We supply small firms that build their own cameras and sensors into a flying carrier. They want a ready-to-fly six-rotor drone that they can fit out themselves, and we expect to sell 3,000 a year.

1. Size class 550 mm, motor to motor across the centre.
2. Payload 0.2 kg. Our customers' mounts clamp to two parallel 10 mm round rails on 60 mm centres. The clamps are 18 mm across, and the payload hangs up to 140 mm below the rails, clear of the ground.
3. Ready to fly, no more than 1.8 kg without payload. Full thrust at least 1.8 times the loaded weight.
4. Hover for 9 minutes without payload on the pack our customers stock: 11.1 V, 3,300 mAh, 135 x 42 x 22 mm, 260 g, T plug. The pack must change without tools and with the payload left on.
5. Hold position by satellite and heading by compass, also at full throttle, and return when the battery runs low. Include a 2.4 GHz receiver but no transmitter. The pilot must be able to tell nose from tail.
6. Customers strap their own boxes on top, 30 or 60 mm wide, with 20 mm straps.
7. It must go into a case 320 mm high inside, standing on its gear, without tools.
8. It must survive a landing on one corner at twice the loaded weight, and a 10 N sideways knock at its highest point.
9. Outdoor use in dry weather, -10 to 40 °C.
10. Propellers change without tools, and motors without soldering.
11. Cost to make: 220 euros at most, with battery.
12. We mould plastics, machine small metal parts and make circuit boards. No mould may have more than one slide, and final assembly is by hand at benches.

## Design

**What the brief asks of each part**

1. **Thrust.** I size at the brief's limits: 1.8 kg plus 0.2 kg payload. Each rotor must give 2.0 x 9.81 x 1.8 / 6 = 5.9 N.
2. **Landing.** One corner takes 2.0 x 9.81 x 2 = 39 N. If the skid touches at its very end, 73 mm outside the leg frame, the near frame carries 39 x 253 / 180 = 55 N.

**Rotors: six discs on a 550 mm circle**

3. **Propeller.** Neighbouring motors stand 275 mm apart, so 239 mm propellers leave 36 mm between discs. Hover needs an estimated 220 W. The pack holds 11.1 x 3.3 = 36.6 Wh, and 90% of that lasts 9 minutes. A 203 mm propeller needs about 239/203 as much power, 259 W, and hovers for only 7.6 minutes.
4. **Motor.** Ideal power at 5.9 N is 5.9^1.5 / √(2 x 1.2 x 0.0449) = 44 W, so about 73 W at an assumed rotor efficiency of 0.6. At 7,950 rpm that is 0.087 N m. A 920 rpm/V motor gives 0.0104 N m/A, and its peak is 0.09 N m at 9 A, after iron and bearing losses. A 254 mm propeller would leave only 21 mm between discs and ask for about 0.093 N m, more than that peak. Direct drive saves a gearbox at each rotor.
5. **Bearings.** Two 684 bearings carry the shaft, 16 mm apart. The 3.99 mm journal slides into their inner rings, so the rotor goes in by hand. Thrust passes through a circlip and a shim to the lower bearing.
6. **Cold.** The steel flux ring sits on an aluminium bell with 0.05 mm of press. Cold loosens it: 30 °C of cooling from the bench to -10 °C takes 26 x 11.9e-6 x 30 = 0.009 mm of it. Retaining compound backs the joint up.
7. **Threads.** Counter-clockwise rotors have right-hand M6 threads and clockwise ones left-hand, so running tightens every propeller. The propellers spin on by hand.

**Arms that are also the spacers**

8. Carbon tubes would be light, but each needs a motor mount, a root clamp and a controller seat. With 18,000 arms a year and a tight cost aim, one moulding in PA6-GF30 does all of that. Its root posts hold the two plates 37 mm apart.
9. The beam is an open truss 8.5 mm deep, with two side walls and a spine of 2.2 mm each. At the first bay, 5.9 N x 153 mm = 0.90 N m on 79 mm³ gives 11 MPa.
10. Four arms are black. The two at the nose are red, from the same mould.

**Rails, legs and a pack that slides out**

11. The 10 mm rails are aluminium tube with a 1 mm wall. They hang in rubber rings under the power plate, which keeps some rotor vibration from the payload. Between the hangers 72 mm of rail is bare. The rails' undersides are 165 mm above the floor.
12. The battery could go on top, but customers need that space. It lies under the power plate between the rails. Each leg frame's crossbar leaves a way 45 mm wide and 25 mm high under the battery pad, so the pack slides out from behind with the payload left on.
13. The same leg frame serves front and back. Under 55 N at a foot, its crossbar sees at most 55 x 119 = 6.5 N m on 121 mm³, or 54 MPa. Damp PA6-GF30 holds about 100 MPa.
14. The 6 x 1 mm skids carry 39 N x 73 mm = 2.9 N m at the legs, about 177 MPa at the screw hole. 6061-T6 yields at about 240 MPa.

**Keeping the compass away from 54 A**

15. The main leads meet the power plate 16 mm apart. With the compass directly on the top plate, about 45 mm above them, their field is 2e-7 x 54 x 0.016 / 0.045² = 85 µT, more than the Earth's. At 145 mm it is about 8 µT, so the GPS puck stands on a mast.
16. Upright, the craft is 358 mm high and misses the case. A plug-in mast would fit, but it can be lost and loses its heading. This one folds forward on a pin, and a screw collar locks it. Folded, the propeller caps are highest, at 282 mm.
17. The rod is 4 mm aluminium. A 10 N knock at the top of the puck, 88 mm above the stem, gives 140 MPa.

**Supply and leads**

18. Six controllers at 9 A draw 54 A. The T plug is rated at 60 A and the pack at 3.3 x 25 = 82.5 A. The power plate distributes the current through six 15 A blade fuses, one for each controller. Without them a shorted controller could take the pack's full 82.5 A and catch fire. That is 5.5 times a fuse's rating, while 9 A is only 60% of it. The main leads are soldered on the plate's upper face, so these joints don't face the pack, and a tie takes any pull.
19. Each controller is tied under its arm. Motor leads drop through the last truss bay to 3.5 mm bullets. Red and yellow change places on the clockwise motors.
20. The autopilot and receiver sit between the plates. Above the servo plugs 11 mm remain for the leads to bend. The power module and the regulator of one speed controller both feed the autopilot through diodes, so either can fail. A button on the top plate, at the tail, plugs into a spare input. From power-up the autopilot keeps the rotors stopped until the button is held for a second, and for five seconds more, while the hand draws back over the tail propellers. Held again after landing, the button locks them before the pack is unplugged. In flight it is ignored. Without it, a wrong stick on the transmitter could start them while a hand is at the T plug. The button is over 90 mm from the nearest propeller and 9 mm clear of a 60 mm box.
21. The GPS lead winds round the rod and enters by the top plate's front window. A loop between the plates pays out when the mast folds.

**Making**

- Arms, leg frames and rail hangers: injection moulded in PA6-GF30. The hanger's mould has the only slide. The leg frames' screw holes are drilled in a jig, which keeps slides out of that mould.
- Propellers: PA6-GF30, moulded round their aluminium caps.
- Autopilot case: ABS. GPS puck: ASA, as it stands in the sun. Skid caps: TPE. Rubber rings: pressed EPDM.
- Motor bases, bells, shafts, flux rings, propeller caps and mast fittings: turned or milled.
- Plates: 1.6 mm FR4, routed. The speed controller, autopilot and GPS boards are FR4 too.
- Rails, skids and mast rod: sawn from drawn stock, then drilled or milled.
- Heat spreaders: blanked from strip.
- Foam sleeves: cut from tube and grooved. Foam pads and tapes: die-cut.
- Bought: wound stators, magnets, bearings, battery, receiver, fuses, button, plugs, inserts and screws.

**Assembly and service**

1. Build each rotor and motor, then screw the motor to its arm and tie on the speed controller.
2. Build the landing gear on its rails, and the button and mast on the top plate.
3. Solder the fuse holders to the power plate, screw on the arms, solder the leads and hang the landing gear.
4. Fit the battery, autopilot and receiver, and plug in the leads.
5. Close the top plate with 24 screws.
6. Run each motor to check its direction, unplug the pack, then spin on the propellers.

For a motor change, part three bullets and undo four screws.

**Check against the brief**

1. Class: met, 550 mm.
2. Payload: rails met, 10 mm on 60 mm centres; 165 mm below them against 140. Round 18 mm clamps clear the battery strap by 1.3 mm. Closed-eye mounts go on only with a leg frame unscrewed, and then sit outside the hangers.
3. Mass: 1.6 kg by estimate, to be weighed. Thrust: about 2.0 times the loaded weight if full throttle reaches 8,000 rpm, to be tested. That speed leaves 11.1 - 8,000 / 920 = 2.4 V for losses in pack, leads and windings, which have to be worked out first.
4. Hover: 9 minutes by estimate, with no reserve, to be tested. At -10 °C the pack gives less and would miss it, so the craft must get lighter or packs be flown warm, which the buyer has to be asked. Pack change: met, 42 x 22 mm through 45 x 25 mm.
5. Navigation and return: fitted; compass at full throttle to be tested. The leads' 8 µT can be 40% of the Earth's horizontal field, about 20 µT in Europe, so the autopilot needs a correction by throttle. Nose marking: met.
6. Straps: met, with 35 and 66 mm between slots that are 22 mm long or more.
7. Case: met, 282 mm.
8. Landing: leg and skid pass by calculation. So does the rail: 55 x 179 / 60 = 164 N, 50 mm from the hanger, on 58 mm³ gives 141 MPa of 240. The hangers and the power plate are to be drop-tested. Knock: the rod passes, at 140 MPa of 240; the plate under the mast and the puck's tape are to be tested.
9. Weather: dry use only, as the bearings have shields and no seals. Cold running to be tested. Heat isn't covered yet: the temperatures of windings, sleeved controllers and pack at full throttle in 40 °C must be worked out and measured.
10. Service: met.
11. Cost: not costed, so 220 euros isn't shown until parts and bench time are priced. One arm mould, one leg mould and direct drive serve it.
12. Moulds: met, one slide at most. Assembly: met, by hand with screws, ties and solder.

Still open: the main supply has no fuse, because a blown one would stop all rotors in flight. A shorted controller could then catch fire, so each controller's feed has its own fuse; whether the craft still lands safely with one rotor stopped has to be tested. A short ahead of these fuses can still start a fire, so the leads and copper there need tough insulation, or a main fuse rated above 54 A. The T plug is the only power switch. The propellers have no guards, which would weigh on a hover that has no reserve, so a button keeps the rotors from starting while the pack is being plugged in. The aerial and the battery's lead hang below the rails, beside and in front of the payload. The buyer has yet to be asked about the single switch, the bare propellers and these leads in a camera's view.

design.py (build123d, millimetres) builds the pieces and their assembly, and ends with product, the parts list, where each made piece names the folder of its shop programs. Its other words: bodies: what moves as one, the first standing still; joins: how the copies of a body hold; joints: a tree, each at 0 in the pose drawn; after: joints that move first; holds_by: the pair that keeps a setting, or hand, or load; stops: copies that meet at the end of a range; cables: drawn only; order: each copy with the way it comes from, and how far; show: about six seconds of the product at work; comes_out: pulls right out; yearly: how many are made in a year; spec: the ratings, loads, sizes and flows of such a product; drives: what moves each axis; tools: tool points with their payload; balances: it walks, flies, swims or balances; tolerances: datums, sizes and fits that matter, by piece. Part 1 of 3:

FILE: design.py
"""F550 hexacopter: six direct-drive rotors on lattice arms, a folding GPS mast and tall skids."""
import functools
import math

from build123d import *


# ---------------------------------------------------------------- frame plates
ARM_ANGLES = (0, 60, 120, 180, 240, 300)     # the last two arms are red and mark the nose
MOTOR_R = 275
PLATE_T = 1.6
GEAR_H = 200                                 # floor to the underside of the power plate
PLATE_GAP = 37
DECK_Z = GEAR_H + PLATE_T
ARM_Z = DECK_Z + PLATE_GAP
TOP_Z = ARM_Z + PLATE_T
LOBE_R, LOBE_HALF, LOBE_FLARE = 110.5, 14.5, 18.5
WAIST_R, WAIST_FILLET = 77.5, 24
WINDOW_IN, WINDOW_OUT = (47.5, 11), (62.5, 29)          # radius, half width
STRAP_SLOTS = ((20.5, 20, 23), (17, 35.5, 22))          # middle along, across, length
SLOT_W, SLOT_ANGLE = 5, 60
LOBE_HOLE_R, LOBE_HOLE_D = 97.5, 6
OUTER_SCREWS = ((104.5, 11), (104.5, -11))
INNER_SCREWS = ((85, 8), (85, -8))
M25_CLEAR, M3_CLEAR = 2.8, 3.4
INSERT_D, INSERT_L = 3.5, 4                  # over the knurl
INSERT_HOLE_D, INSERT_HOLE_L = 3.2, 6        # at its mouth; the melt fills the knurl
FEED_PAD_R, FEED_PAD_Y, FEED_HOLE_D = 88, 4.5, 2        # solder pads of a speed controller
MAIN_PADS, MAIN_PAD_W = ((-10, -58), (6, -58)), 10      # plus, minus; on the upper face only, so that nothing live faces the battery
MAIN_TIE_Y = -72                                        # a tie through two slots keeps a pull on the plug off those pads
MODULE_AT, MODULE_LEAD = (-50, -27), (-38, -21)         # the power module on the plate, and its lead's solder pads
MODULE_CORES = ("VSENSE", "+5V3", "GND", "BUZZ", "LAMP")
FUSE_AT, FUSE_HOLDER, FUSE = (74, 4), (16, 7, 9), (10.9, 3.6, 16)       # on the power plate, in the arm's frame, before the plus pad
FUSE_PITCH, FUSE_PIN_D = 10, 1.5
BUTTON_AT, BUTTON_HOLE_D = (-10, 70), 7.2               # on the top plate at the tail, beside the customers' boxes
BUTTON_D, BUTTON_DEPTH, BUTTON_BUSH_D, BUTTON_BUSH_L, BUTTON_PITCH, BUTTON_NUT = 10, 12, 7, 5, 0.75, (9, 2)

# ---------------------------------------------------------------- arm (x is the radius, z = 0 its top)
DRAFT, CORE_DRAFT = 1, 0.6
ROOT_R, ROOT_HALF = 80, 11.8
ROOT_WINDOW = (95, 12, 15)                   # middle, length, width
ROOT_POCKETS = ((84.5, 5, 8.5), (105.5, 5, 11), (115.5, 10.5, 20))      # cored from below
BEAM_EDGE = ((100, 14), (165, 11.3), (205, 10.3), (252, 13.6))
BEAM_H, BEAM_WALL = 8.5, 2.2
TRUSS_START, BAY, BAYS = 122, 24, 6
TRUSS_END = 254
RIB, SPINE = 1.9, 2.2
PAD_R, PAD_DROP, PAD_BLEND = 19.5, 4, 118
RAMP = (240, 256)
PAD_SLOT_R, PAD_SLOT_W, PAD_SLOT_ARC = 16, 2.6, 26
VENT_R, VENT_D = 10.5, 5
CLIP_ROOM_D, CLIP_ROOM_H = 9, 2.5
POST_X, POST_Y = (100.5, 109), (7.2, 14.8)
GUSSET_END, GUSSET_Y = 120, (10.6, 13)
FOOT = ((253, -6), (255, -54), (268, -54), (290, -6))
FOOT_T = 4.4
MOTOR_HOLES = [(s * pitch / 2 * math.cos(math.radians(a)), s * pitch / 2 * math.sin(math.radians(a)))
               for pitch, a in ((16, 45), (19, 135)) for s in (1, -1)]      # 16 x 19 M3 motor cross

# ---------------------------------------------------------------- 2212 motor (z = 0 its mounting face)
MOTOR_D, BASE_T = 28, 4
TUBE_D, TUBE_STEP_D, TUBE_TOP, TUBE_BORE = 11, 13, 20.5, 7.8
BEARING_BORE, BEARING_D, BEARING_W, BEARING_RACE = 4, 9, 4, 5.6  # bearing 684
BEARING_SEAT_D = BEARING_D - 0.01            # tight on the outer rings, which have 0.008 to 0.013 of radial play (MC4)
JOURNAL_D = BEARING_BORE - 0.01              # h5: 0.002 to 0.015 of play in the inner rings, so the rotor slides in and out by hand
BEARING_Z = (0.5, TUBE_TOP - BEARING_W)
LEAD_NOTCH_W, LEAD_NOTCH_R = 6, 7.5
BASE_VENT_D, BASE_VENTS = 4, ((0, VENT_R), (VENT_R, 0), (0, -VENT_R))
STATOR_D, STATOR_H, STATOR_Z, SLOTS = 22, 12, 6.5, 12
POLES, MAGNET_T, MAGNET_ARC, AIR_GAP = 14, 1.7, 20, 0.3
RING_BORE, RING_Z, RING_TOP, RING_PRESS = 26, 4.6, 21, 0.05
MAGNET_TOP = STATOR_Z + STATOR_H
NOTCH_ARC, NOTCH_H = MAGNET_ARC + 0.4, 1.5   # the bell's teeth space the magnets and take their torque
BELL_Z, BELL_RIM, BELL_CEILING, BELL_TOP = MAGNET_TOP - NOTCH_H, 22, 22, 25.5
BELL_BORE, BELL_HUB_D = 24, 12
SPOKES, SPOKE_W, BELL_WINDOW_R = 6, 3.2, (6.8, 11.8)
SHAFT_SEAT_D, SHAFT_FLANGE_D, SHAFT_SHOULDER_D = 6.5, 8, 5.4
SHAFT_Z, SHAFT_TOP, PROP_THREAD = -1.8, 34.5, 6                  # M6 x 1
SHIM_T, CLIP_T, CLIP_GROOVE_D = 0.5, 0.6, 3.2
PRESS, GLUE = 0.03, 0.04                     # on the diameter

# ---------------------------------------------------------------- 9443 propeller (z = 0 under its hub)
PROP_R, HUB_D, HUB_H = 119.5, 16, 7.5
BLADE = ((5, 5.5, 5.5, 12, 4.2), (11, 8.3, 8, 14, 3.4), (18, 11, 12, 16, 2.7), (25, 12, 16.3, 17, 2.3),
         (32, 12, 18.2, 17, 2.1), (40, 11.5, 17.4, 16.5, 2.0), (50, 10.7, 15.2, 15.5, 1.9), (62, 9.8, 13, 14, 1.7),
         (76, 8.7, 11, 12.5, 1.5), (90, 7.6, 9.2, 11, 1.4), (102, 6.7, 7.7, 9.5, 1.3), (112, 5.9, 6.4, 9, 1.2),
         (117, 5, 5.3, 8.5, 1.1), (PROP_R, 3, 3, 8.5, 1.0))  # radius, ahead, behind, pitch angle, thickness
BLADE_Z, CAMBER = 3.2, 0.03
NOSE_R, TRAILING_EDGE, FEATHER = 0.45, 0.3, 1     # the melt needs the nose's thickness until just before the feathered edge
AEROFOIL = ((0, 0), (0.15, 0.85), (0.3, 1), (0.5, 0.9), (0.75, 0.55), (1, 0))     # share of the chord, and of the swell beyond the nose's thickness
BLADE_ANGLES = (-63, -5, 12, -86, -14, 24)
CAP_AF, CAP_HEX_H, CAP_H, CAP_TIP_R = 11, 3, 14, 2
CAP_SHANK_D, CAP_GROOVE_D, CAP_THREAD_L, CAP_DRILL_L = 9.5, 8.3, 11, 14

# ---------------------------------------------------------------- landing gear
SKID_X, SKID_D, SKID_WALL, SKID_L = 149, 6, 1, 326
FOAM_D, FOAM_BORE, FOAM_L = 23, 5.2, 65
FOAM_RINGS, FOAM_GROOVE_W, FOAM_GROOVE_D = 4, 1.5, 20     # grooves part the sleeve's tread into rings
SKID_Z = FOAM_D / 2
RAIL_X, RAIL_D, RAIL_WALL, RAIL_L, RAIL_Z = 30, 10, 1, 208, 170   # 10 mm gimbal rails on 60 mm centres
RAIL_CHAMFER = 0.3                           # the open ends meet the hand, and lead the rubber rings on
LEG_Y, LEG_T, LEG_WEB, LEG_FLANGE = 90, 7, 2.4, 2.2
LEG_INNER = ((36, 162), (80, 146), (117.5, 102), (136, 60), (145.5, 14))
LEG_OUTER = ((152.5, 14), (140, 71), (108, 147), (76, 176), (36, 188))
LEG_SLOT = ((50, 173), (77, 162), (99, 143))
LEG_SLOT_W, LEG_EYE_D = 4.5, 11
CROSSBAR_TOP, LEG_LEDGE = 173, (22.5, 177.5)     # packs to 45 x 25 slide in over the crossbar, between its ledges, with a gimbal left on
RAIL_SCREW_Z, RAIL_SCREW_L, SCREW_BOSS = LEG_INNER[0][1], 19, 5     # up through leg eye and rail
SKID_SCREW_X, SKID_SCREW_L = SKID_X - 7.5, 9.5                      # from the inner side, through leg eye into skid
HANGER_Y, HANGER_T, HANGER_D, HANGER_SCREW_X = 40, 8, 15, 4
RING_D, RING_LIP_D, RING_LIP_T = 12, 14.5, 1.5

# ---------------------------------------------------------------- GPS mast (z = 0 on the top plate)
MAST_Y = -70
MAST_FOOT, MAST_FOOT_CORNER, MAST_SCREW_X = (36, 12, 2.5), 3, 13.5
MAST_D, MAST_SHOULDER, POST_D, POST_TOP = 14, 7, 10, 13
FORK_W, PIVOT_Z, PIVOT_D, TONGUE_D, PLAY = 4, 10.05, 2.5, 6, 0.05
STEM_D, STEM_PITCH, STEM_Z, STEM_TOP, STEM_BORE_L, STEM_CHAMFER = 8, 1.25, 17.3, 30, 9, 0.8
COLLAR_TOP, COLLAR_CONE, COLLAR_TURNS = 24, 4, 8.5
ROD_D, ROD_L = 4, 77
ROD_FLAT, ROD_FLAT_L = 1.5, 5                # from the axis; the grub screw bears on it and keeps the compass's heading
WRAP_TOP, WRAP_PITCH = 79, 37                # the GPS lead, wound round the rod
SEAT_D, SEAT_T, SEAT_BOSS_D, SEAT_H, SEAT_BORE_L = 22, 2, 10, 11, 8
SEAT_Z = STEM_TOP - STEM_BORE_L + ROD_L - SEAT_BORE_L
TAPE_T, PUCK_TAPE_D, FOAM_CORNER = 1, 21, 3
PUCK_Z = SEAT_Z + SEAT_H + TAPE_T
PUCK_D, PUCK_BOWL_H, PUCK_DOME_H, PUCK_FLOOR_D, SHELL_T = 54, 7, 9, 36, 1.5
PUCK_KNEE, PUCK_KNEE_R = (22, 5.6), 7.5
PUCK_EYE, PUCK_EYE_H = ((5.5, -22), (9.5, -12), (21, -4), (17, -15.5)), 0.4     # two sunk panels: tip, inner arc, tip, outer arc
PUCK_POINT = (30.5, 5, 2.5)                  # reach, half width, height; it looks aft, so the compass is set to 180 degrees
PUCK_SCREW_R, PUCK_BOSS_D, PUCK_CABLE = 19.5, 5, (-8, -15)
PUCK_SCREW_ANGLES = (0, 75, 180, 270)        # uneven, so that board and dome fit one way only
PEG_R, PEG_ANGLES, PEG_D, PEG_L = 7.7, (90, 210), 2, 2.8          # two pegs clock the puck on its seat
PUCK_LAMP, PUCK_LAMP_D = (-6, 13), 3                              # the fix lamp shines down
GPS_D, GPS_T, GPS_Z, PATCH_W, PATCH_T = 47, 1, 6, 25, 4

# ---------------------------------------------------------------- speed controller (in the arm's frame)
ESC_L, ESC_W, ESC_T, ESC_END, ESC_HOLE_D = 41, 22, 1.6, 170, 1.8
SLEEVE_T, SPREADER_T, GAP_PAD_T = 0.3, 1, 1.6
SPREADER_L, SPREADER_W, SPREADER_X, SPREADER_CORNER = 23, 19.6, 3.6, 1.5
FET_X, FET_Y, FET_ROOM = (2.5, 10), (-6.8, 0, 6.8), (4.6, 4, 1.1)
CAP_D, CAP_L, CAP_LEAD_Y = 8, 11, 6                               # 330 uF capacitor
ESC_FEED, ESC_PHASE_X, ESC_SIGNAL, ESC_SIGNAL_PITCH = (-17.8, 8.6), 17.8, (-12.2, -8.8), 1.9     # solder pads
ESC_R = ESC_END - ESC_L / 2
ESC_Z = -BEAM_H - SLEEVE_T - SPREADER_T - GAP_PAD_T - ESC_T
TIE_R, TIE_W, TIE_T = 138, 3.6, 1
LEAD_TIE_R, LEAD_TIE_W, LEAD_SAG = 194, 2.5, 20
BULLET_D, BULLET_L, BULLET_R, BULLET_Z, BULLET_PITCH = 4.8, 24, 220, -25, 6.5
PHASE_CROSS = 3                              # on a clockwise motor the red lead hangs so much wider, and passes under the yellow one
PHASE_D, FEED_D, MAIN_D, SERVO_D = 1.8, 2.4, 3.4, 1.2     # 20, 16, 14 and 26 AWG
GPS_LEAD_D, MODULE_LEAD_D = 4, 3             # six cores and a screen; five cores

# ---------------------------------------------------------------- autopilot, receiver and battery
CASE_W, CASE_L, CASE_H, CASE_CORNER = 45, 70, 10.3, 4             # low, so that fingers reach every plug and latch above it
CASE_BOSS_D, CASE_BOSS_TOP, CASE_SCREW_L = 4.6, 14, 9.5
FC_W, FC_L, FC_T, FC_Z = 41, 66, 1.6, 4
SEAM_Z = FC_Z + FC_T
FC_SCREWS = [(sx * 16.5, sy * 29) for sx in (-1, 1) for sy in (-1, 1)]
PITCH, PIN_W, PIN_L, HEADER_T, CHANNELS, HEADER_Y = 2.54, 0.64, 6, 2.5, 8, 27     # 0.1 inch servo headers
PLUG_H = 14
GPS_PORT, GPS_WAYS, POWER_PORT, POWER_WAYS = (15, -15), 6, (-13.5, 1.5), len(MODULE_CORES)
GH_PITCH, GH_ENDS, GH_W, GH_H, GH_FLOOR, GH_MATED_H = 1.25, 4.5, 4.3, 4.1, 1, 7.3     # JST GH, upright
FC_LAMPS, FC_LAMP_WINDOW = (17.5, 20.25), (4.5, 7)
USB_Y, USB_NOTCH_W, USB_ABOVE, USB_BELOW = -8, 12, 5, 2.5         # room for a micro USB plug, about the seam
DAMPER, DAMPER_Y, CASE_Z = (36, 9, 4), (-19, 26), DECK_Z + 4
RECEIVER, RECEIVER_AT, RECEIVER_PINS_Y, RECEIVER_STEP = (27, 44, 13), (47, 0), 16, 5
BATTERY, BATTERY_Y, BATTERY_PAD = (42, 135, 22), 17.5, (36, 140, 2)
BATTERY_Z = GEAR_H - BATTERY_PAD[2] - BATTERY[2]
STRAP_W, STRAP_T, STRAP_Y = 20, 1.5, (-3, 58)
T_PLUG, T_PLUG_AT, T_PLUG_WAY = (13.5, 7.5, 8), (0, -131, 172), (0.4, -0.25, -0.9)
TAP_SCREW_D, TAP_PILOT_D, TAP_CLEAR_D, TAP_HEAD_ROOM = 2.2, 1.8, 2.5, 4.7


def polar(r, angle):
    return r * math.cos(math.radians(angle)), r * math.sin(math.radians(angle))


def turned(point, angle):
    c, s = polar(1, angle)
    return point[0] * c - point[1] * s, point[0] * s + point[1] * c


def round_all(points):
    """The points of one arm, repeated on all six."""
    return [turned(p, a) for a in ARM_ANGLES for p in points]


def spin(points):
    """Returns the body of revolution of an (r, z) outline, without adding it to the piece that is being built."""
    with BuildSketch(Plane.XZ) as section:
        with BuildLine():
            Polyline(*points, close=True)
        make_face()
    return revolve(section.sketch, Axis.Z, mode=Mode.PRIVATE)


def bore(d, z0, z1, mode=Mode.SUBTRACT):
    with Locations((0, 0, (z0 + z1) / 2)):
        Cylinder(d / 2, abs(z1 - z0), mode=mode)


def rod(d, z0, z1):
    bore(d, z0, z1, Mode.ADD)


def boss(d, z0, z1, draft=DRAFT, mode=Mode.ADD):
    """A drafted boss or core pin, d across at its free end z1."""
    root = d / 2 + abs(z1 - z0) * math.tan(math.radians(draft))
    with Locations((0, 0, (z0 + z1) / 2)):
        Cone(*((root, d / 2) if z1 > z0 else (d / 2, root)), abs(z1 - z0), mode=mode)


def insert_hole(mouth, end, mode=Mode.ADD):
    """The core pin for a heat-set insert."""
    boss(INSERT_HOLE_D - 2 * abs(end - mouth) * math.tan(math.radians(CORE_DRAFT)), mouth, end, CORE_DRAFT, mode)


# ================================================================ plates
def plate_outline():
    knee = (WAIST_R - LOBE_FLARE * math.sin(math.radians(30))) / math.cos(math.radians(30))
    with BuildSketch() as outline:
        Polygon(*round_all([(knee, -LOBE_FLARE), (LOBE_R, -LOBE_HALF), (LOBE_R, LOBE_HALF), (knee, LOBE_FLARE)]), align=None)
        fillet([v for v in outline.vertices() if Vector(v).length < LOBE_R], WAIST_FILLET)
        fillet([v for v in outline.vertices() if Vector(v).length > LOBE_R], 1.5)
    return outline.sketch


def top_plate_sketch():
    """Outline, windows and slots: all that the router cuts."""
    (r0, w0), (r1, w1) = WINDOW_IN, WINDOW_OUT
    with BuildSketch() as window:
        Polygon((r0, -w0), (r1, -w1), (r1, w1), (r0, w0), align=None)
        fillet(window.vertices().group_by(Axis.X)[0], 14)
        fillet(window.vertices().group_by(Axis.X)[-1], 3.5)
    with BuildSketch() as plate:
        add(plate_outline())
        with PolarLocations(0, 6, 30):
            add(window.sketch, mode=Mode.SUBTRACT)
        for along, across, length in STRAP_SLOTS:
            with Locations(Rot(0, 0, SLOT_ANGLE)):
                with GridLocations(2 * along, 2 * across, 2, 2):
                    RectangleRounded(length, SLOT_W, 1.5, mode=Mode.SUBTRACT)
    return plate.sketch


TOP_HOLES = [(M25_CLEAR, round_all(OUTER_SCREWS + INNER_SCREWS) + [(s * MAST_SCREW_X, MAST_Y) for s in (-1, 1)]),
             (LOBE_HOLE_D, round_all([(LOBE_HOLE_R, 0)])), (BUTTON_HOLE_D, [BUTTON_AT])]
HANGERS = [(sx * RAIL_X, sy * HANGER_Y) for sx in (-1, 1) for sy in (-1, 1)]
HANGER_SCREWS = [(x + s * HANGER_SCREW_X, y) for x, y in HANGERS for s in (-1, 1)]
POWER_HOLES = [(M25_CLEAR, round_all(OUTER_SCREWS) + HANGER_SCREWS)]


def drilled_plate(sketch, thickness, holes):
    with BuildPart() as plate:
        extrude(sketch, thickness)
        for d, places in holes:
            with Locations(*places):
                Hole(d / 2)
    return plate.part


def make_top_plate():
    return drilled_plate(top_plate_sketch(), PLATE_T, TOP_HOLES)


MAIN_TIE_X, MAIN_TIE_HALF = (MAIN_PADS[0][0] + MAIN_PADS[1][0]) / 2, (MAIN_PADS[1][0] - MAIN_PADS[0][0] + MAIN_D) / 2


def power_plate_sketch():
    with BuildSketch() as plate:
        add(plate_outline())
        with Locations(*[(s * (BATTERY[0] + STRAP_T) / 2, y) for s in (-1, 1) for y in STRAP_Y]):
            SlotOverall(STRAP_W + 0.5, 3, rotation=90, mode=Mode.SUBTRACT)
        with Locations(*[(MAIN_TIE_X + s * (MAIN_TIE_HALF + TIE_T / 2), MAIN_TIE_Y) for s in (-1, 1)]):
            SlotCenterToCenter(LEAD_TIE_W, TIE_T + 0.5, rotation=90, mode=Mode.SUBTRACT)
    return plate.sketch


def make_power_plate():
    fuse_pins = [(FUSE_AT[0] + s * FUSE_PITCH / 2, FUSE_AT[1]) for s in (-1, 1)]
    lead_holes = [(FEED_HOLE_D, round_all([(FEED_PAD_R, FEED_PAD_Y), (FEED_PAD_R, -FEED_PAD_Y), *fuse_pins]))]
    return drilled_plate(power_plate_sketch(), PLATE_T, POWER_HOLES + lead_holes)


# ================================================================ arm
def beam_half_width(x):
    (x0, y0), (x1, y1) = BEAM_EDGE[:2]
    if x <= x1:
        return y0 + (y1 - y0) * (x - x0) / (x1 - x0)
    arc = Edge.make_three_point_arc(*BEAM_EDGE[1:])
    return arc.arc_center.Y - math.sqrt(arc.radius ** 2 - (x - arc.arc_center.X) ** 2)


def truss_bays():
    """The triangular openings between spine, diagonals and side walls."""
    wall = lambda x: (x, beam_half_width(x) - BEAM_WALL + RIB / 2)
    spine = (SPINE - RIB) / 2
    nodes = [TRUSS_START + BAY * (k + 0.5) for k in range(BAYS)]
    triangles = [[(TRUSS_START, spine), (nodes[0], spine), wall(TRUSS_START)]]
    for x in nodes[:-1]:
        triangles += [[(x, spine), wall(x + BAY / 2), wall(x - BAY / 2)], [(x, spine), (x + BAY, spine), wall(x + BAY / 2)]]
    triangles.append([(TRUSS_END, spine), wall(TRUSS_END), wall(TRUSS_END - BAY / 2)])
    with BuildSketch() as bays:
        for corners in triangles:
            with BuildSketch(mode=Mode.PRIVATE) as bay:
                Polygon(*corners, align=None)
                offset(amount=-RIB / 2, kind=Kind.INTERSECTION)
                fillet(bay.vertices(), 0.6)
            add(bay.sketch)
        mirror(about=Plane.XZ)
    return bays.sketch


def sunk(sketch, depth, draft=DRAFT):
    """Drafted prisms that go down from the faces of a sketch."""
    return [Solid.extrude_taper(-f if f.normal_at().Z > 0 else f, (0, 0, -depth), draft) for f in sketch.faces()]


@functools.cache
def arm_top_cuts():
    """All that is formed from above: the lowered motor pad, the truss, windows and holes."""
    with BuildSketch(Plane.XZ) as ramp:
        Polygon((RAMP[0], 0), (RAMP[1], -PAD_DROP), (MOTOR_R + 60, -PAD_DROP), (MOTOR_R + 60, 1), (RAMP[0], 1), align=None)
    with BuildSketch() as openings:
        add(truss_bays())
        with Locations((ROOT_WINDOW[0], 0)):
            RectangleRounded(*ROOT_WINDOW[1:], 2)
        with Locations((MOTOR_R, 0)):
            with PolarLocations(0, 4, 45):
                SlotArc(Edge.make_circle(PAD_SLOT_R, start_angle=-PAD_SLOT_ARC / 2, end_angle=PAD_SLOT_ARC / 2), PAD_SLOT_W)
            with Locations((0, VENT_R), (0, -VENT_R)):
                Circle(VENT_D / 2)
    with BuildPart() as pins:
        with Locations(*INNER_SCREWS):
            insert_hole(0, -BEAM_H)
        with Locations(*OUTER_SCREWS):
            insert_hole(0, -PLATE_GAP / 2)
        with Locations((MOTOR_R, 0)):
            rod(CLIP_ROOM_D, -PAD_DROP - CLIP_ROOM_H, 0)
            with Locations(*MOTOR_HOLES):
                rod(M3_CLEAR, -BEAM_H, 0)
    return [extrude(ramp.sketch, 60, both=True, mode=Mode.PRIVATE), *sunk(openings.sketch, BEAM_H), *pins.solids()]


@functools.cache
def make_arm():
    blend = (MOTOR_R + polar(PAD_R, PAD_BLEND)[0], polar(PAD_R, PAD_BLEND)[1])
    with BuildSketch() as plan:
        with BuildLine():
            FilletPolyline((ROOT_R, 0), (ROOT_R, ROOT_HALF), (BEAM_EDGE[0][0] - 3, ROOT_HALF), radius=3.5)
            Polyline((BEAM_EDGE[0][0] - 3, ROOT_HALF), *BEAM_EDGE[:2])
            ThreePointArc(*BEAM_EDGE[1:])
            Line(BEAM_EDGE[-1], blend)
            RadiusArc(blend, (MOTOR_R + PAD_R, 0), PAD_R)
            mirror(about=Plane.XZ)
        make_face()
    (x0, x1), (y0, y1) = POST_X, POST_Y
    with BuildSketch() as posts:
        Polygon((x0, y0), (x1, y0), (x1, GUSSET_Y[0]), (GUSSET_END, GUSSET_Y[0]), (GUSSET_END, GUSSET_Y[1]), (x1, y1), (x0, y1), align=None)
        mirror(about=Plane.XZ)
    with BuildSketch(Plane.XZ) as throat:
        with BuildLine():
            ThreePointArc((x1 - 0.6, -PLATE_GAP), (x1 + 2, -21), (GUSSET_END, -BEAM_H + 0.5))
            Polyline((GUSSET_END, -BEAM_H + 0.5), (GUSSET_END + 5, -BEAM_H), (GUSSET_END + 5, -PLATE_GAP - 1), (x1 - 0.6, -PLATE_GAP - 1), (x1 - 0.6, -PLATE_GAP))
        make_face()
    with BuildSketch(Plane.XZ) as foot:
        Polygon(*FOOT[::-1], align=None)
        fillet(foot.vertices().group_by(Axis.Y)[0], 3)
    with BuildSketch(Plane.XY.offset(FOOT[0][1])) as fin:
        with Locations((MOTOR_R, 0)):
            Rectangle(60, FOOT_T)
    with BuildSketch(Plane.XY.offset(-BEAM_H)) as relief:
        for x, length, width in ROOT_POCKETS:
            with Locations((x, 0)):
                RectangleRounded(length, width, 1.5)
    with BuildPart() as arm:
        add(sunk(posts.sketch, PLATE_GAP, CORE_DRAFT))
        extrude(throat.sketch, 20, both=True, mode=Mode.SUBTRACT)
        add(sunk(plan.sketch, BEAM_H))
        add(extrude(foot.sketch, FOOT_T, both=True, mode=Mode.PRIVATE) & sunk(fin.sketch, -FOOT[1][1], CORE_DRAFT)[0])
        extrude(relief.sketch, BEAM_H - BEAM_WALL, taper=DRAFT, mode=Mode.SUBTRACT)
        for cut in (arm_top_cuts()[:1], arm_top_cuts()[1:]):
            add(cut, mode=Mode.SUBTRACT)
        with Locations(*OUTER_SCREWS):
            insert_hole(-PLATE_GAP, -PLATE_GAP / 2, Mode.SUBTRACT)
    return arm.part


# ================================================================ motor
def base_outline():
    low, high = BEARING_Z
    r, seat = MOTOR_D / 2, BEARING_SEAT_D / 2
    return [(seat + 0.3, 0), (r - 0.8, 0), (r, 0.8), (r, BASE_T - 0.3), (r - 0.3, BASE_T), (TUBE_STEP_D / 2, BASE_T), (TUBE_STEP_D / 2, STATOR_Z),
            (TUBE_D / 2, STATOR_Z), (TUBE_D / 2, TUBE_TOP - 0.3), (TUBE_D / 2 - 0.3, TUBE_TOP), (seat + 0.3, TUBE_TOP), (seat, TUBE_TOP - 0.3),
            (seat, high), (TUBE_BORE / 2, high), (TUBE_BORE / 2, low + BEARING_W), (seat, low + BEARING_W), (seat, 0.3)]


def make_motor_base():
    with BuildPart() as base:
        add(spin(base_outline()))
        with Locations(*MOTOR_HOLES):
            bore(3, 0, BASE_T)
        with Locations(*BASE_VENTS):
            bore(BASE_VENT_D, 0, BASE_T)
        with BuildSketch():
            with Locations((-MOTOR_D / 2, 0)):
                SlotOverall(MOTOR_D - 2 * LEAD_NOTCH_R, LEAD_NOTCH_W)
        extrude(amount=BASE_T, mode=Mode.SUBTRACT)
    return base.part


TOOTH_W, YOKE_R, SHOE_R, SLOT_MOUTH = 1.7, 6.9, 10.2, 1.4


def make_stator_core():
    with BuildPart() as core:
        with BuildSketch(Plane.XY.offset(STATOR_Z)):
            Circle(STATOR_D / 2)
            Circle(SHOE_R, mode=Mode.SUBTRACT)
            with PolarLocations(STATOR_D / 2, SLOTS, 180 / SLOTS):
                Rectangle(3, SLOT_MOUTH, mode=Mode.SUBTRACT)
            with PolarLocations((YOKE_R + SHOE_R) / 2, SLOTS):
                Rectangle(SHOE_R - YOKE_R + 0.6, TOOTH_W)
            Circle(YOKE_R)
            Circle((TUBE_D + GLUE) / 2, mode=Mode.SUBTRACT)
        extrude(amount=STATOR_H)
    return core.part


def make_stator_winding():
    """Twelve coils, and the crossovers that link them under the stack."""
    over, width = 1.7, 3.6
    with BuildSketch(Plane.YZ.offset(YOKE_R + 0.1)) as turn:
        with Locations((0, STATOR_Z + STATOR_H / 2)):
            RectangleRounded(width, STATOR_H + 2 * over, 1.5)
            Rectangle(TOOTH_W, STATOR_H, mode=Mode.SUBTRACT)
    coil = extrude(turn.sketch, SHOE_R - YOKE_R - 0.3)
    with BuildPart() as winding:
        rod(2 * YOKE_R + 2, STATOR_Z - 1.2, STATOR_Z - 0.4)
        bore(2 * YOKE_R, 0, STATOR_Z)
        with PolarLocations(0, SLOTS):
            add(coil)
    return winding.part


def ring_outline():
    r, inner = MOTOR_D / 2, RING_BORE / 2
    return [(inner, RING_Z), (r - 0.2, RING_Z), (r, RING_Z + 0.2), (r, RING_TOP), (inner + 0.3, RING_TOP), (inner, RING_TOP - 0.3)]


def make_flux_ring():
    with BuildPart() as ring:
        add(spin(ring_outline()))
    return ring.part


def make_magnet():
    inner = STATOR_D / 2 + AIR_GAP
    with BuildPart() as magnet:
        with BuildSketch(Plane.XZ.rotated((0, 0, -MAGNET_ARC / 2))):
            with Locations((inner, STATOR_Z)):
                Rectangle(MAGNET_T - GLUE / 2, STATOR_H, align=Align.MIN)
        revolve(axis=Axis.Z, revolution_arc=MAGNET_ARC)
    return magnet.part


def bell_outline():
    r, spigot, hole = MOTOR_D / 2, (RING_BORE + RING_PRESS) / 2, SHAFT_SEAT_D / 2
    return [(BELL_BORE / 2, BELL_Z), (spigot - 0.15, BELL_Z), (spigot, MAGNET_TOP), (spigot, RING_TOP), (r, RING_TOP), (r, BELL_RIM),
            (r - 0.8, BELL_RIM + 0.8), (BELL_HUB_D / 2, BELL_TOP - 1), (BELL_HUB_D / 2, BELL_TOP), (hole, BELL_TOP), (hole, BELL_CEILING + 0.3),
            (hole + 0.3, BELL_CEILING), (BELL_WINDOW_R[0], BELL_CEILING), (BELL_BORE / 2, RING_TOP - 0.2)]


def bell_window():
    with BuildSketch() as window:
        Circle(BELL_WINDOW_R[1])
        Circle(BELL_WINDOW_R[0], mode=Mode.SUBTRACT)
        with PolarLocations(MOTOR_D / 4, SPOKES, 180 / SPOKES):
            Rectangle(MOTOR_D / 2, SPOKE_W, mode=Mode.SUBTRACT)
        fillet(window.vertices(), 1.6)
    return window.sketch


def make_bell():
    with BuildPart() as bell:
        add(spin(bell_outline()))
        extrude(bell_window(), BELL_TOP, mode=Mode.SUBTRACT)
        with BuildSketch():
            with PolarLocations(0, POLES):
                Polygon((0, 0), polar(MOTOR_D, -NOTCH_ARC / 2), polar(MOTOR_D, NOTCH_ARC / 2), align=None)
            Circle(BELL_BORE / 4, mode=Mode.SUBTRACT)
        extrude(amount=MAGNET_TOP, mode=Mode.SUBTRACT)
    return bell.part


CLIP_Z = BEARING_Z[0] - SHIM_T - CLIP_T - 0.05
RELIEF_D, RELIEF_W = 4.6, 2


def shaft_outline():
    r, groove, seat, thread = JOURNAL_D / 2, CLIP_GROOVE_D / 2, (SHAFT_SEAT_D + PRESS) / 2, PROP_THREAD / 2
    seat_top = BELL_TOP - 0.2
    return [(0, SHAFT_Z), (r - 0.3, SHAFT_Z), (r, SHAFT_Z + 0.3), (r, CLIP_Z), (groove, CLIP_Z), (groove, CLIP_Z + CLIP_T + 0.05), (r, CLIP_Z + CLIP_T + 0.05),
            (r, TUBE_TOP), (SHAFT_SHOULDER_D / 2, TUBE_TOP), (SHAFT_SHOULDER_D / 2, TUBE_TOP + 0.5), (SHAFT_FLANGE_D / 2, TUBE_TOP + 0.5),
            (SHAFT_FLANGE_D / 2, BELL_CEILING), (seat, BELL_CEILING), (seat, seat_top - 0.3), (seat - 0.3, seat_top), (RELIEF_D / 2, seat_top),
            (RELIEF_D / 2, seat_top + RELIEF_W), (thread, seat_top + RELIEF_W), (thread, SHAFT_TOP - 0.7), (thread - 0.7, SHAFT_TOP), (0, SHAFT_TOP)]


def make_shaft():
    with BuildPart() as shaft:
        add(spin(shaft_outline()))
    return shaft.part


def make_tube(outside, inside, length):
    with BuildPart() as tube:
        with BuildSketch():
            Circle(outside / 2)
            Circle(inside / 2, mode=Mode.SUBTRACT)
        extrude(amount=length)
    return tube.part


def make_bearing_outer():
    with BuildPart() as ring:
        add(make_tube(BEARING_D, BEARING_RACE + 0.2, BEARING_W))
        chamfer(ring.edges().filter_by(GeomType.CIRCLE).group_by(SortBy.RADIUS)[-1], 0.3)
    return ring.part


def make_circlip():
    with BuildPart() as clip:
        with BuildSketch():
            Circle(3.5)
            Circle(CLIP_GROOVE_D / 2, mode=Mode.SUBTRACT)
            with Locations((2.5, 0)):
                Rectangle(5, 0.85 * CLIP_GROOVE_D, mode=Mode.SUBTRACT)
        extrude(amount=CLIP_T)
    return clip.part


# ================================================================ propeller
def blade_section(row, hand):
    """A cambered aerofoil, from the trailing edge over the back, round the nose and along the face. hand 1 turns counter-clockwise."""
    r, ahead, behind, angle, thick = row
    forward, up = polar(1, angle)
    nose, tail = ahead / forward - NOSE_R, -behind / forward
    run, droop = nose - tail - FEATHER, 4 * CAMBER * FEATHER
    back, face = ([(nose - u * run, 4 * u * (1 - u) * CAMBER * run + s * (NOSE_R + swell * (thick / 2 - NOSE_R))) for u, swell in AEROFOIL] for s in (1, -1))
    with BuildLine(Plane((r, 0, BLADE_Z), x_dir=(0, hand * forward, up), z_dir=(hand, 0, 0))) as section:
        Spline(*back[::-1])
        ThreePointArc(back[0], (nose + NOSE_R, 0), face[0])
        Spline(*face)
        Polyline(face[-1], (tail, -TRAILING_EDGE / 2 - droop), (tail, TRAILING_EDGE / 2 - droop), back[-1])
    return section.wire()


def make_propeller(hand):
    blade = Solid.make_loft([blade_section(row, hand) for row in BLADE])
    r, lean, shank = HUB_D / 2, 0.1, CAP_SHANK_D / 2
    with BuildPart() as propeller:
        add(spin([(0, 0), (r - lean, 0), (r, BLADE_Z), (r - lean, HUB_H), (0, HUB_H)]))
        with PolarLocations(0, 2):
            add(blade)
        add(spin([(0, -1), (shank, -1), *cap_shank(), (0, HUB_H)]), mode=Mode.SUBTRACT)
    return propeller.part


def cap_shank():
    """In the hub, a groove takes the thrust and the knurl beside it the torque."""
    shank, groove = CAP_SHANK_D / 2, CAP_GROOVE_D / 2
    return [(shank, 3), (groove, 3), (groove, 5), (shank, 5), (shank, HUB_H)]


def make_propeller_ccw():
    return make_propeller(1)


def make_propeller_cw():
    return make_propeller(-1)


def cap_dome():
    """Foot, shoulder and crown of the bullet's two arcs."""
    foot, top = HUB_H + CAP_HEX_H, HUB_H + CAP_H
    tip = (polar(CAP_TIP_R, 35)[0], top - CAP_TIP_R + polar(CAP_TIP_R, 35)[1])
    return (CAP_AF / 2 - 0.2, foot), tip, (0, top)


CAP_FLANK_R, CAP_CHAMFER = 17, (CAP_AF / 2 + 1.2, HUB_H + CAP_HEX_H - 0.8)


def make_prop_cap():
    foot, tip, top = cap_dome()
    with BuildPart() as cap:
        with BuildSketch(Plane.XZ):
            with BuildLine():
                Polyline(top, (0, 0), (CAP_SHANK_D / 2, 0), *cap_shank(), (CAP_CHAMFER[0], HUB_H), CAP_CHAMFER, foot)
                RadiusArc(foot, tip, -CAP_FLANK_R)
                RadiusArc(tip, top, -CAP_TIP_R)
            make_face()
        revolve(axis=Axis.Z)
        with BuildSketch():
            RegularPolygon(CAP_AF / 2, 6, major_radius=False)
        extrude(amount=top[1], mode=Mode.INTERSECT)
        add(spin([(0, 0), (PROP_THREAD / 2, 0), (PROP_THREAD / 2, CAP_THREAD_L), (2.5, CAP_THREAD_L), (2.5, CAP_DRILL_L), (0, CAP_DRILL_L + 1.5)]), mode=Mode.SUBTRACT)
    return cap.part


# ================================================================ landing gear
def drawn_in(edge, inset):
    """The five points of two arcs, moved to the left of their run."""
    first, second = Edge.make_three_point_arc(*edge[:3]), Edge.make_three_point_arc(*edge[2:])
    points = []
    for point, arc in zip(edge, (first, first, first, second, second)):
        way = arc.tangent_at(Vector(point))
        points.append((point[0] - inset * way.Y, point[1] + inset * way.X))
    return points


def leg_outline(inset=0):
    """Both legs and the crossbar; inset draws the outline in, for the draft and the channels."""
    edges = drawn_in(LEG_INNER, inset), drawn_in(LEG_OUTER, inset)
    head, neck = LEG_LEDGE[0] + inset, RAIL_X - SCREW_BOSS / 2 + inset
    bar, ledge = CROSSBAR_TOP - inset, LEG_LEDGE[1] - inset
    with BuildSketch() as outline:
        with BuildLine():
            Line((-edges[0][0][0], edges[0][0][1]), edges[0][0])
            Line((-head, bar), (head, bar))
            for s in (1, -1):
                inner, outer = ([(s * x, z) for x, z in edge] for edge in edges)
                for edge in (inner, outer):
                    ThreePointArc(*edge[:3])
                    ThreePointArc(*edge[2:])
                Line(inner[-1], outer[0])
                Polyline(outer[-1], (s * neck, outer[-1][1]), (s * neck, ledge), (s * head, ledge), (s * head, bar))
        make_face()
    return outline.sketch


LEG_EYES = [(s * x, z, d, eye) for s in (1, -1) for x, z, d, eye in ((RAIL_X, RAIL_Z, RAIL_D, RAIL_D + 2 * LEG_FLANGE), (SKID_X, SKID_Z, SKID_D, LEG_EYE_D))]
LEG_BOSS_T, LEG_LEAD_IN = LEG_T + 1, 0.4
TUBE_PLAY = {RAIL_D: 0.05, SKID_D: 0.1}      # the eyes are reamed so much over their tubes, which slide in by hand
LEG_GATE, LEG_GATE_D = (0, (LEG_INNER[0][1] + CROSSBAR_TOP) / 2), 3.5      # a pip in the crossbar's channel, where the sprue is cut off
RAIL_PILOT_L, SKID_PILOT_L = RAIL_SCREW_L + 1.5, SKID_X - SKID_SCREW_X


def make_leg_frame(stock=0):
    """With stock, as it leaves the mould: the eyes are undersize and the screws have no holes."""
    with BuildSketch() as channels:
        add(leg_outline(LEG_FLANGE))
        for x, z, d, eye in LEG_EYES:
            with Locations((x, z)):
                Circle(eye / 2 + 1.5, mode=Mode.SUBTRACT)
        with Locations(*[(s * RAIL_X, RAIL_Z) for s in (1, -1)]):
            Rectangle(SCREW_BOSS, 2 * RAIL_D, align=(Align.CENTER, Align.MIN), mode=Mode.SUBTRACT)
    with BuildSketch() as slots:
        SlotArc(Edge.make_three_point_arc(*LEG_SLOT), LEG_SLOT_W)
        mirror(about=Plane.YZ)
    with BuildSketch() as bosses:
        with Locations(*[(s * (SKID_X + SKID_SCREW_X) / 2, SKID_Z) for s in (1, -1)]):
            Rectangle(SKID_PILOT_L, SCREW_BOSS + 1)
    lean = LEG_T / 2 * math.tan(math.radians(DRAFT))
    with BuildPart() as frame:
        loft([leg_outline(), Pos(0, 0, LEG_T / 2) * leg_outline(lean)], ruled=True)
        extrude(Pos(0, 0, LEG_WEB / 2) * channels.sketch, LEG_T, dir=(0, 0, 1), mode=Mode.SUBTRACT)
        extrude(bosses.sketch, LEG_T / 2, taper=DRAFT)
        for x, z, d, eye in LEG_EYES:
            with Locations((x, z)):
                Cone(eye / 2, eye / 2 - 2 * lean, LEG_BOSS_T / 2, align=(Align.CENTER, Align.CENTER, Align.MIN))
            with Locations((x, z, LEG_BOSS_T / 2)):
                CounterSinkHole((d + TUBE_PLAY[d] - stock) / 2, d / 2 + LEG_LEAD_IN, LEG_BOSS_T, 60)
        mirror(about=Plane.XY)
        with Locations(LEG_GATE):
            boss(LEG_GATE_D, 0, LEG_BOSS_T / 2)
        extrude(slots.sketch, LEG_T, both=True, mode=Mode.SUBTRACT)
        if not stock:
            with Locations(*[Pos(s * RAIL_X, RAIL_SCREW_Z) * Rot(-90, 0, 0) for s in (1, -1)]):
                bore(TAP_PILOT_D, -1, RAIL_PILOT_L)
                bore(TAP_CLEAR_D, -1, RAIL_Z - RAIL_SCREW_Z)      # the screw bites beyond the rail only, and draws the eye tight
            with Locations(*[Pos(s * SKID_SCREW_X, SKID_Z) * Rot(0, 90 * s, 0) for s in (1, -1)]):
                bore(TAP_PILOT_D, -1, SKID_PILOT_L)
    return frame.part


RAIL_HOLES, SKID_HOLES = ([length / 2 + s * LEG_Y for s in (-1, 1)] for length in (RAIL_L, SKID_L))


def make_skid():
    with BuildPart() as skid:
        add(make_tube(SKID_D, SKID_D - 2 * SKID_WALL, SKID_L))
        with Locations(*[Pos(0, 0, z) * Rot(0, 90, 0) for z in SKID_HOLES]):
            bore(TAP_CLEAR_D, -SKID_D, SKID_D)
    return skid.part


def make_rail():
    with BuildPart() as rail:
        add(make_tube(RAIL_D, RAIL_D - 2 * RAIL_WALL, RAIL_L))
        chamfer(rail.edges().filter_by(GeomType.CIRCLE), RAIL_CHAMFER)
        with Locations(*[Pos(0, 0, z) * Rot(90, 0, 0) for z in RAIL_HOLES]):
            bore(TAP_CLEAR_D, -RAIL_D, RAIL_D)
    return rail.part


FOAM_GROOVES = [FOAM_L * k / FOAM_RINGS - FOAM_GROOVE_W / 2 for k in range(1, FOAM_RINGS)]


def make_foam_sleeve():
    groove = make_tube(FOAM_D + 1, FOAM_GROOVE_D, FOAM_GROOVE_W)
    with BuildPart() as sleeve:
        add(make_tube(FOAM_D, FOAM_BORE, FOAM_L))
        with Locations(*[(0, 0, z) for z in FOAM_GROOVES]):
            add(groove, mode=Mode.SUBTRACT)
    return sleeve.part


def make_skid_cap():
    plug = SKID_D / 2 - SKID_WALL + 0.2
    with BuildPart() as cap:
        add(spin([(0, -8), (plug - 0.4, -8), (plug, -7), (plug, 0), (SKID_D / 2 + 0.7, 0), (SKID_D / 2 + 0.6, 2), (SKID_D / 2, 2.6),
                  (1.3, 2.6), (1.2, 0.6), (0, 0.6)]))
    return cap.part


HANGER_H = GEAR_H - RAIL_Z


def make_rail_hanger():
    r = HANGER_D / 2
    with BuildSketch() as outline:
        with BuildLine():
            Polyline((r, 0), (r, HANGER_H), (-r, HANGER_H), (-r, 0))
            RadiusArc((-r, 0), (r, 0), -r)
        make_face()
    with BuildSketch() as openings:
        Circle(RING_D / 2)
        with Locations((0, HANGER_H / 2 + 0.5)):
            RectangleRounded(HANGER_D - 5, HANGER_H - 17, 1)
        with Locations((0, HANGER_H - 4.3)):
            RectangleRounded(1.6, 4, 0.6)
    with BuildPart() as hanger:
        extrude(outline.sketch, HANGER_T / 2, dir=(0, 0, 1), taper=CORE_DRAFT)
        add([s.moved(Pos(0, 0, HANGER_T / 2)) for s in sunk(openings.sketch, HANGER_T / 2)], mode=Mode.SUBTRACT)
        mirror(about=Plane.XY)
        add(hanger_pins(), mode=Mode.SUBTRACT)
    return hanger.part


def hanger_pins(beyond=0):
    return [Solid.make_cylinder(INSERT_HOLE_D / 2, INSERT_HOLE_L + beyond, Plane((s * HANGER_SCREW_X, HANGER_H - INSERT_HOLE_L, 0), z_dir=(0, 1, 0))) for s in (-1, 1)]


def make_rubber_ring():
    h, r = HANGER_T / 2, RAIL_D / 2 - 0.2
    with BuildPart() as ring:
        add(spin([(r, -h), (RING_D / 2 - 0.4, -h), (RING_D / 2 + 0.1, 1 - h), (RING_D / 2 + 0.1, h), (RING_LIP_D / 2, h),
                  (RING_LIP_D / 2, h + RING_LIP_T), (r, h + RING_LIP_T)]))
    return ring.part


# ================================================================ GPS mast and puck
FORK_CORNER, PIVOT_SEAT_D = 1, PIVOT_D - 0.02     # the pin is tight in both cheeks


def make_mast_base():
    with BuildPart() as base:
        with BuildSketch():
            RectangleRounded(*MAST_FOOT[:2], MAST_FOOT_CORNER)
        extrude(amount=MAST_FOOT[2])
        rod(MAST_D, 0, MAST_SHOULDER)
        rod(POST_D - 2 * PLAY, 0, POST_TOP)
        with BuildSketch(Plane.XY.offset(MAST_SHOULDER)):
            with Locations((0, TONGUE_D / 2 + PLAY)):
                RectangleRounded(FORK_W, MAST_D, FORK_CORNER, align=(Align.CENTER, Align.MAX))
        extrude(amount=POST_TOP, mode=Mode.SUBTRACT)
        with Locations((MAST_SCREW_X, 0), (-MAST_SCREW_X, 0)):
            bore(M25_CLEAR, 0, MAST_FOOT[2])
        with Locations(Pos(0, 0, PIVOT_Z) * Rot(0, 90, 0)):
            bore(PIVOT_SEAT_D, -POST_D, POST_D)
    return base.part


TONGUE_T = FORK_W - 2 * PLAY


def make_mast_stem():
    r, c = STEM_D / 2, STEM_CHAMFER
    with BuildPart() as stem:
        with BuildSketch(Plane.XZ):
            with BuildLine():
                Polyline((TONGUE_D / 2, PIVOT_Z), (TONGUE_D / 2, STEM_Z), (r - c, STEM_Z), (r, STEM_Z + c), (r, STEM_TOP - c), (r - c, STEM_TOP),
                         (0, STEM_TOP), (0, PIVOT_Z - TONGUE_D / 2))
                RadiusArc((0, PIVOT_Z - TONGUE_D / 2), (TONGUE_D / 2, PIVOT_Z), -TONGUE_D / 2)
            make_face()
        revolve(axis=Axis.Z)
        with Locations(*[(s * (TONGUE_T + TONGUE_D) / 2, 0, STEM_Z) for s in (-1, 1)]):
            Box(TONGUE_D, STEM_D, STEM_Z, align=(Align.CENTER, Align.CENTER, Align.MAX), mode=Mode.SUBTRACT)
        bore(ROD_D + PLAY, STEM_TOP - STEM_BORE_L, STEM_TOP)
        with Locations(Pos(0, 0, PIVOT_Z) * Rot(0, 90, 0)):
            bore(PIVOT_D + PLAY, -STEM_D, STEM_D)
    return stem.part


def collar_outline():
    r, skirt = MAST_D / 2, POST_D / 2
    return [(skirt + 0.3, MAST_SHOULDER), (r - 0.3, MAST_SHOULDER), (r, MAST_SHOULDER + 0.3), (r, COLLAR_TOP - COLLAR_CONE), (skirt + 0.2, COLLAR_TOP),
            (STEM_D / 2, COLLAR_TOP), (STEM_D / 2, STEM_Z - 1), (skirt, STEM_Z - 1), (skirt, MAST_SHOULDER + 0.3)]


def make_mast_collar():
    with BuildPart() as collar:
        add(spin(collar_outline()))
    return collar.part


GRUB_D, GRUB_L, GRUB_Z = 3, 3, 4
ROD_FLAT_Z = ROD_L - SEAT_BORE_L + GRUB_Z
PEGS, PEG_HOLE_D = [polar(PEG_R, a) for a in PEG_ANGLES], PEG_D + 0.2


def make_mast_rod():
    with BuildPart() as mast:
        rod(ROD_D, 0, ROD_L)
        with Locations((ROD_FLAT, 0, ROD_FLAT_Z)):
            Box(ROD_D, ROD_D, ROD_FLAT_L, align=(Align.MIN, Align.CENTER, Align.CENTER), mode=Mode.SUBTRACT)
    return mast.part

def seat_outline():
    hub, socket = SEAT_BOSS_D / 2, (ROD_D + PLAY) / 2
    return [(0, SEAT_H), (0, SEAT_BORE_L), (socket, SEAT_BORE_L), (socket, 0), (hub - 0.5, 0), (hub, 0.5), (hub, SEAT_H - SEAT_T - 1.5),
            (hub + 1.5, SEAT_H - SEAT_T), (SEAT_D / 2, SEAT_H - SEAT_T), (SEAT_D / 2, SEAT_H)]


def make_puck_seat():
    with BuildPart() as seat:
        add(spin(seat_outline()))
        with Locations(Pos(0, 0, GRUB_Z) * Rot(0, 90, 0)):
            bore(GRUB_D, 0, SEAT_BOSS_D)
        with Locations(*PEGS):
            bore(PEG_HOLE_D, 0, SEAT_H)
    return seat.part


def dome_body(inset=0):
    """The puck's upper skin, from the seam; inset gives the room inside it."""
    rim, knee = (PUCK_D / 2 - inset, 0), (PUCK_KNEE[0] - 0.35 * inset, PUCK_KNEE[1] - 0.95 * inset)
    with BuildPart() as dome:
        with BuildSketch(Plane.XZ):
            with BuildLine():
                Polyline((0, PUCK_DOME_H - inset), (0, 0), rim)
                RadiusArc(rim, knee, inset - PUCK_KNEE_R)
                TangentArc((0, PUCK_DOME_H - inset), knee, tangent=(1, 0))
            make_face()
        revolve(axis=Axis.Z)
    return dome.part


def bowl_body(inset=0):
    with BuildPart() as bowl:
        with BuildSketch(Plane.XZ):
            with BuildLine():
                Polyline((PUCK_D / 2 - inset, PUCK_BOWL_H), (0, PUCK_BOWL_H), (0, inset), (PUCK_FLOOR_D / 2, inset))
                TangentArc((PUCK_FLOOR_D / 2, inset), (PUCK_D / 2 - inset, PUCK_BOWL_H), tangent=(1, 0))
            make_face()
        revolve(axis=Axis.Z)
    return bowl.part


PUCK_SCREWS = [polar(PUCK_SCREW_R, a) for a in PUCK_SCREW_ANGLES]
PUCK_HEAD_Z, PUCK_PILOT_L = GPS_Z - 1, 5


def dome_outside():
    reach, half, high = PUCK_POINT
    with BuildSketch() as point:
        Polygon((half, PUCK_D / 2 - 1.2), (0, reach), (-half, PUCK_D / 2 - 1.2), align=None)
        fillet(point.vertices().sort_by(Axis.Y)[-1], 1)
    with BuildSketch() as eyes:
        with BuildLine():
            ThreePointArc(*PUCK_EYE[:3])
            ThreePointArc(*PUCK_EYE[2:], PUCK_EYE[0])
        make_face()
        fillet(eyes.vertices(), 0.6)
        mirror(about=Plane.YZ)
    with BuildPart() as dome:
        add(dome_body())
        extrude(point.sketch, high, dir=(0, 0, 1), taper=8)
        add(extrude(Pos(0, 0, 1) * eyes.sketch, PUCK_DOME_H, dir=(0, 0, 1), mode=Mode.PRIVATE) - dome_body(PUCK_EYE_H), mode=Mode.SUBTRACT)
    return dome.part


def make_puck_dome():
    with BuildPart() as bosses:
        with Locations(*PUCK_SCREWS):
            boss(PUCK_BOSS_D - 0.4, PUCK_DOME_H, 0)
    with BuildPart() as dome:
        add(dome_outside())
        add(dome_body(SHELL_T), mode=Mode.SUBTRACT)
        add(bosses.part & dome_body(SHELL_T / 2))
        with Locations(*PUCK_SCREWS):
            bore(TAP_PILOT_D, 0, PUCK_PILOT_L)
    return dome.part


def bowl_openings():
    with BuildPart() as openings:
        with Locations(*PUCK_SCREWS):
            boss(TAP_HEAD_ROOM, -1, PUCK_HEAD_Z)
            rod(TAP_CLEAR_D, 0, GPS_Z)
        with Locations(PUCK_CABLE):
            rod(GPS_LEAD_D + 0.2, -1, SHELL_T + 0.1)
        with Locations(PUCK_LAMP):
            rod(PUCK_LAMP_D, -1, SHELL_T)
    return openings.solids()


def make_puck_bowl():
    with BuildPart() as bosses:
        with Locations(*PUCK_SCREWS):
            boss(PUCK_BOSS_D + 2, 0, GPS_Z)
    with BuildPart() as bowl:
        add(bowl_body())
        add(bowl_body(SHELL_T), mode=Mode.SUBTRACT)
        add(bosses.part & bowl_body(SHELL_T / 2))
        add(bowl_openings(), mode=Mode.SUBTRACT)
        with Locations(*PEGS):
            boss(PEG_D, 0, -PEG_L)
    return bowl.part


def gps_board_sketch():
    with BuildSketch() as board:
        Circle(GPS_D / 2)
    return board.sketch


GPS_HOLES = [(TAP_CLEAR_D, PUCK_SCREWS)]


def make_gps_board():
    return drilled_plate(gps_board_sketch(), GPS_T, GPS_HOLES)


def make_block(size, corner):
    with BuildPart() as block:
        with BuildSketch():
            RectangleRounded(*size[:2], corner)
        extrude(amount=size[2])
    return block.part


PATCH_FEED = (0, 2)


def make_patch_antenna():
    with BuildPart() as patch:
        add(make_block((PATCH_W, PATCH_W, PATCH_T - 0.1), 2.5))
        add(make_block((PATCH_W - 5, PATCH_W - 5, PATCH_T), 0.5))
        with Locations(PATCH_FEED):
            rod(2, 0, PATCH_T + 0.5)
    return patch.part


PEG_ROOM_D = PEG_D + 0.5


def make_puck_tape():
    with BuildPart() as tape:
        rod(PUCK_TAPE_D, 0, TAPE_T)
        with Locations(*PEGS):
            bore(PEG_ROOM_D, 0, TAPE_T)
    return tape.part


# ================================================================ speed controller (z = 0 under its board)
def esc_board_sketch():
    with BuildSketch() as board:
        RectangleRounded(ESC_L, ESC_W, 1)
    return board.sketch


def make_esc_board():
    leads = [ESC_FEED, (ESC_FEED[0], -ESC_FEED[1]), *((ESC_PHASE_X, y) for y in FET_Y)]
    return drilled_plate(esc_board_sketch(), ESC_T, [(ESC_HOLE_D, leads)])


def make_heat_spreader():
    return make_block((SPREADER_L, SPREADER_W, SPREADER_T), SPREADER_CORNER)


def make_gap_pad():
    """As it lies pressed round the six transistors."""
    with BuildPart() as pad:
        add(make_block((FET_X[1] - FET_X[0] + FET_ROOM[0] + 3, SPREADER_W, GAP_PAD_T), 0.5))
        with Locations(*[(x - sum(FET_X) / 2, y) for x in FET_X for y in FET_Y]):
            Box(*FET_ROOM, align=(Align.CENTER, Align.CENTER, Align.MIN), mode=Mode.SUBTRACT)
    return pad.part


ESC_ROOF = ESC_T + GAP_PAD_T + SPREADER_T
CAP_X = -ESC_L / 2 - CAP_D / 2 - 0.5


def make_capacitor():
    lead = 0.6
    with BuildPart() as capacitor:
        with Locations(Pos(CAP_X, CAP_LEAD_Y - 0.8, ESC_ROOF - CAP_D / 2) * Rot(90, 0, 0)):
            rod(CAP_D, 0, CAP_L)
        for z in (ESC_T + lead / 2, -lead / 2):
            with Locations((CAP_X - lead / 2, CAP_LEAD_Y + lead / 2, z)):
                Box(lead, 2, lead, align=(Align.MIN, Align.MAX, Align.CENTER))
                Box(CAP_D / 2 + 4, lead, lead, align=(Align.MIN, Align.MAX, Align.CENTER))
    return capacitor.part


def section_hoop(half, top, bottom, wall, top_r, bottom_r):
    """A band round a section with separate radii for its upper and lower corners, across X."""
    with BuildSketch(Plane.YZ) as hoop:
        for grow, mode in ((wall, Mode.ADD), (0, Mode.SUBTRACT)):
            with BuildSketch(mode=Mode.PRIVATE) as line:
                with Locations((0, (top + bottom) / 2)):
                    Rectangle(2 * (half + grow), top - bottom + 2 * grow)
                fillet(line.vertices().group_by(Axis.Y)[0], bottom_r + grow)
                if top_r + grow:
                    fillet(line.vertices().group_by(Axis.Y)[-1], top_r + grow)
            add(line.sketch, mode=mode)
    return hoop.sketch


SLEEVE_CORNER = 3.5


def make_esc_sleeve():
    start = CAP_X - CAP_D / 2 - 0.5
    hoop = section_hoop(ESC_W / 2 - 0.1, ESC_ROOF, ESC_ROOF - CAP_D, SLEEVE_T, 1, SLEEVE_CORNER)
    with BuildPart() as sleeve:
        extrude(Pos(start, 0, 0) * hoop, ESC_L / 2 - start, dir=(1, 0, 0))
    return sleeve.part


def make_tie(half, lower_half, depth, width, bottom_r, head_z):
    """A cable tie, drawn tight from the arm's top round what hangs under it."""
    with BuildSketch(Plane.YZ) as bundle:
        Polygon((half, 0), (-half, 0), (-half, -BEAM_H), (-lower_half, -depth), (lower_half, -depth), (half, -BEAM_H), align=None)
        fillet(bundle.vertices().group_by(Axis.Y)[0], bottom_r)
    with BuildSketch(Plane.YZ) as hoop:
        offset(bundle.sketch_local, TIE_T)
        add(bundle.sketch_local, mode=Mode.SUBTRACT)
    with BuildPart() as tie:
        extrude(hoop.sketch, width / 2, dir=(1, 0, 0), both=True)
        with Locations((0, half + TIE_T / 2, head_z)):
            Box(width + 1.6, width + 0.6, width + 0.8, align=(Align.CENTER, Align.MIN, Align.MAX))
    return tie.part


def make_arm_tie():
    return make_tie(beam_half_width(TIE_R - TIE_W / 2), ESC_W / 2 - 0.3, BEAM_H + CAP_D + 2 * SLEEVE_T, TIE_W, SLEEVE_CORNER + SLEEVE_T, 0)


def make_lead_tie():
    return make_tie(1.5 * FEED_D + 0.5, 1.5 * FEED_D + 0.4, LEAD_SAG + FEED_D / 2 + 0.4, LEAD_TIE_W, 0.6, -BEAM_H - 0.3)
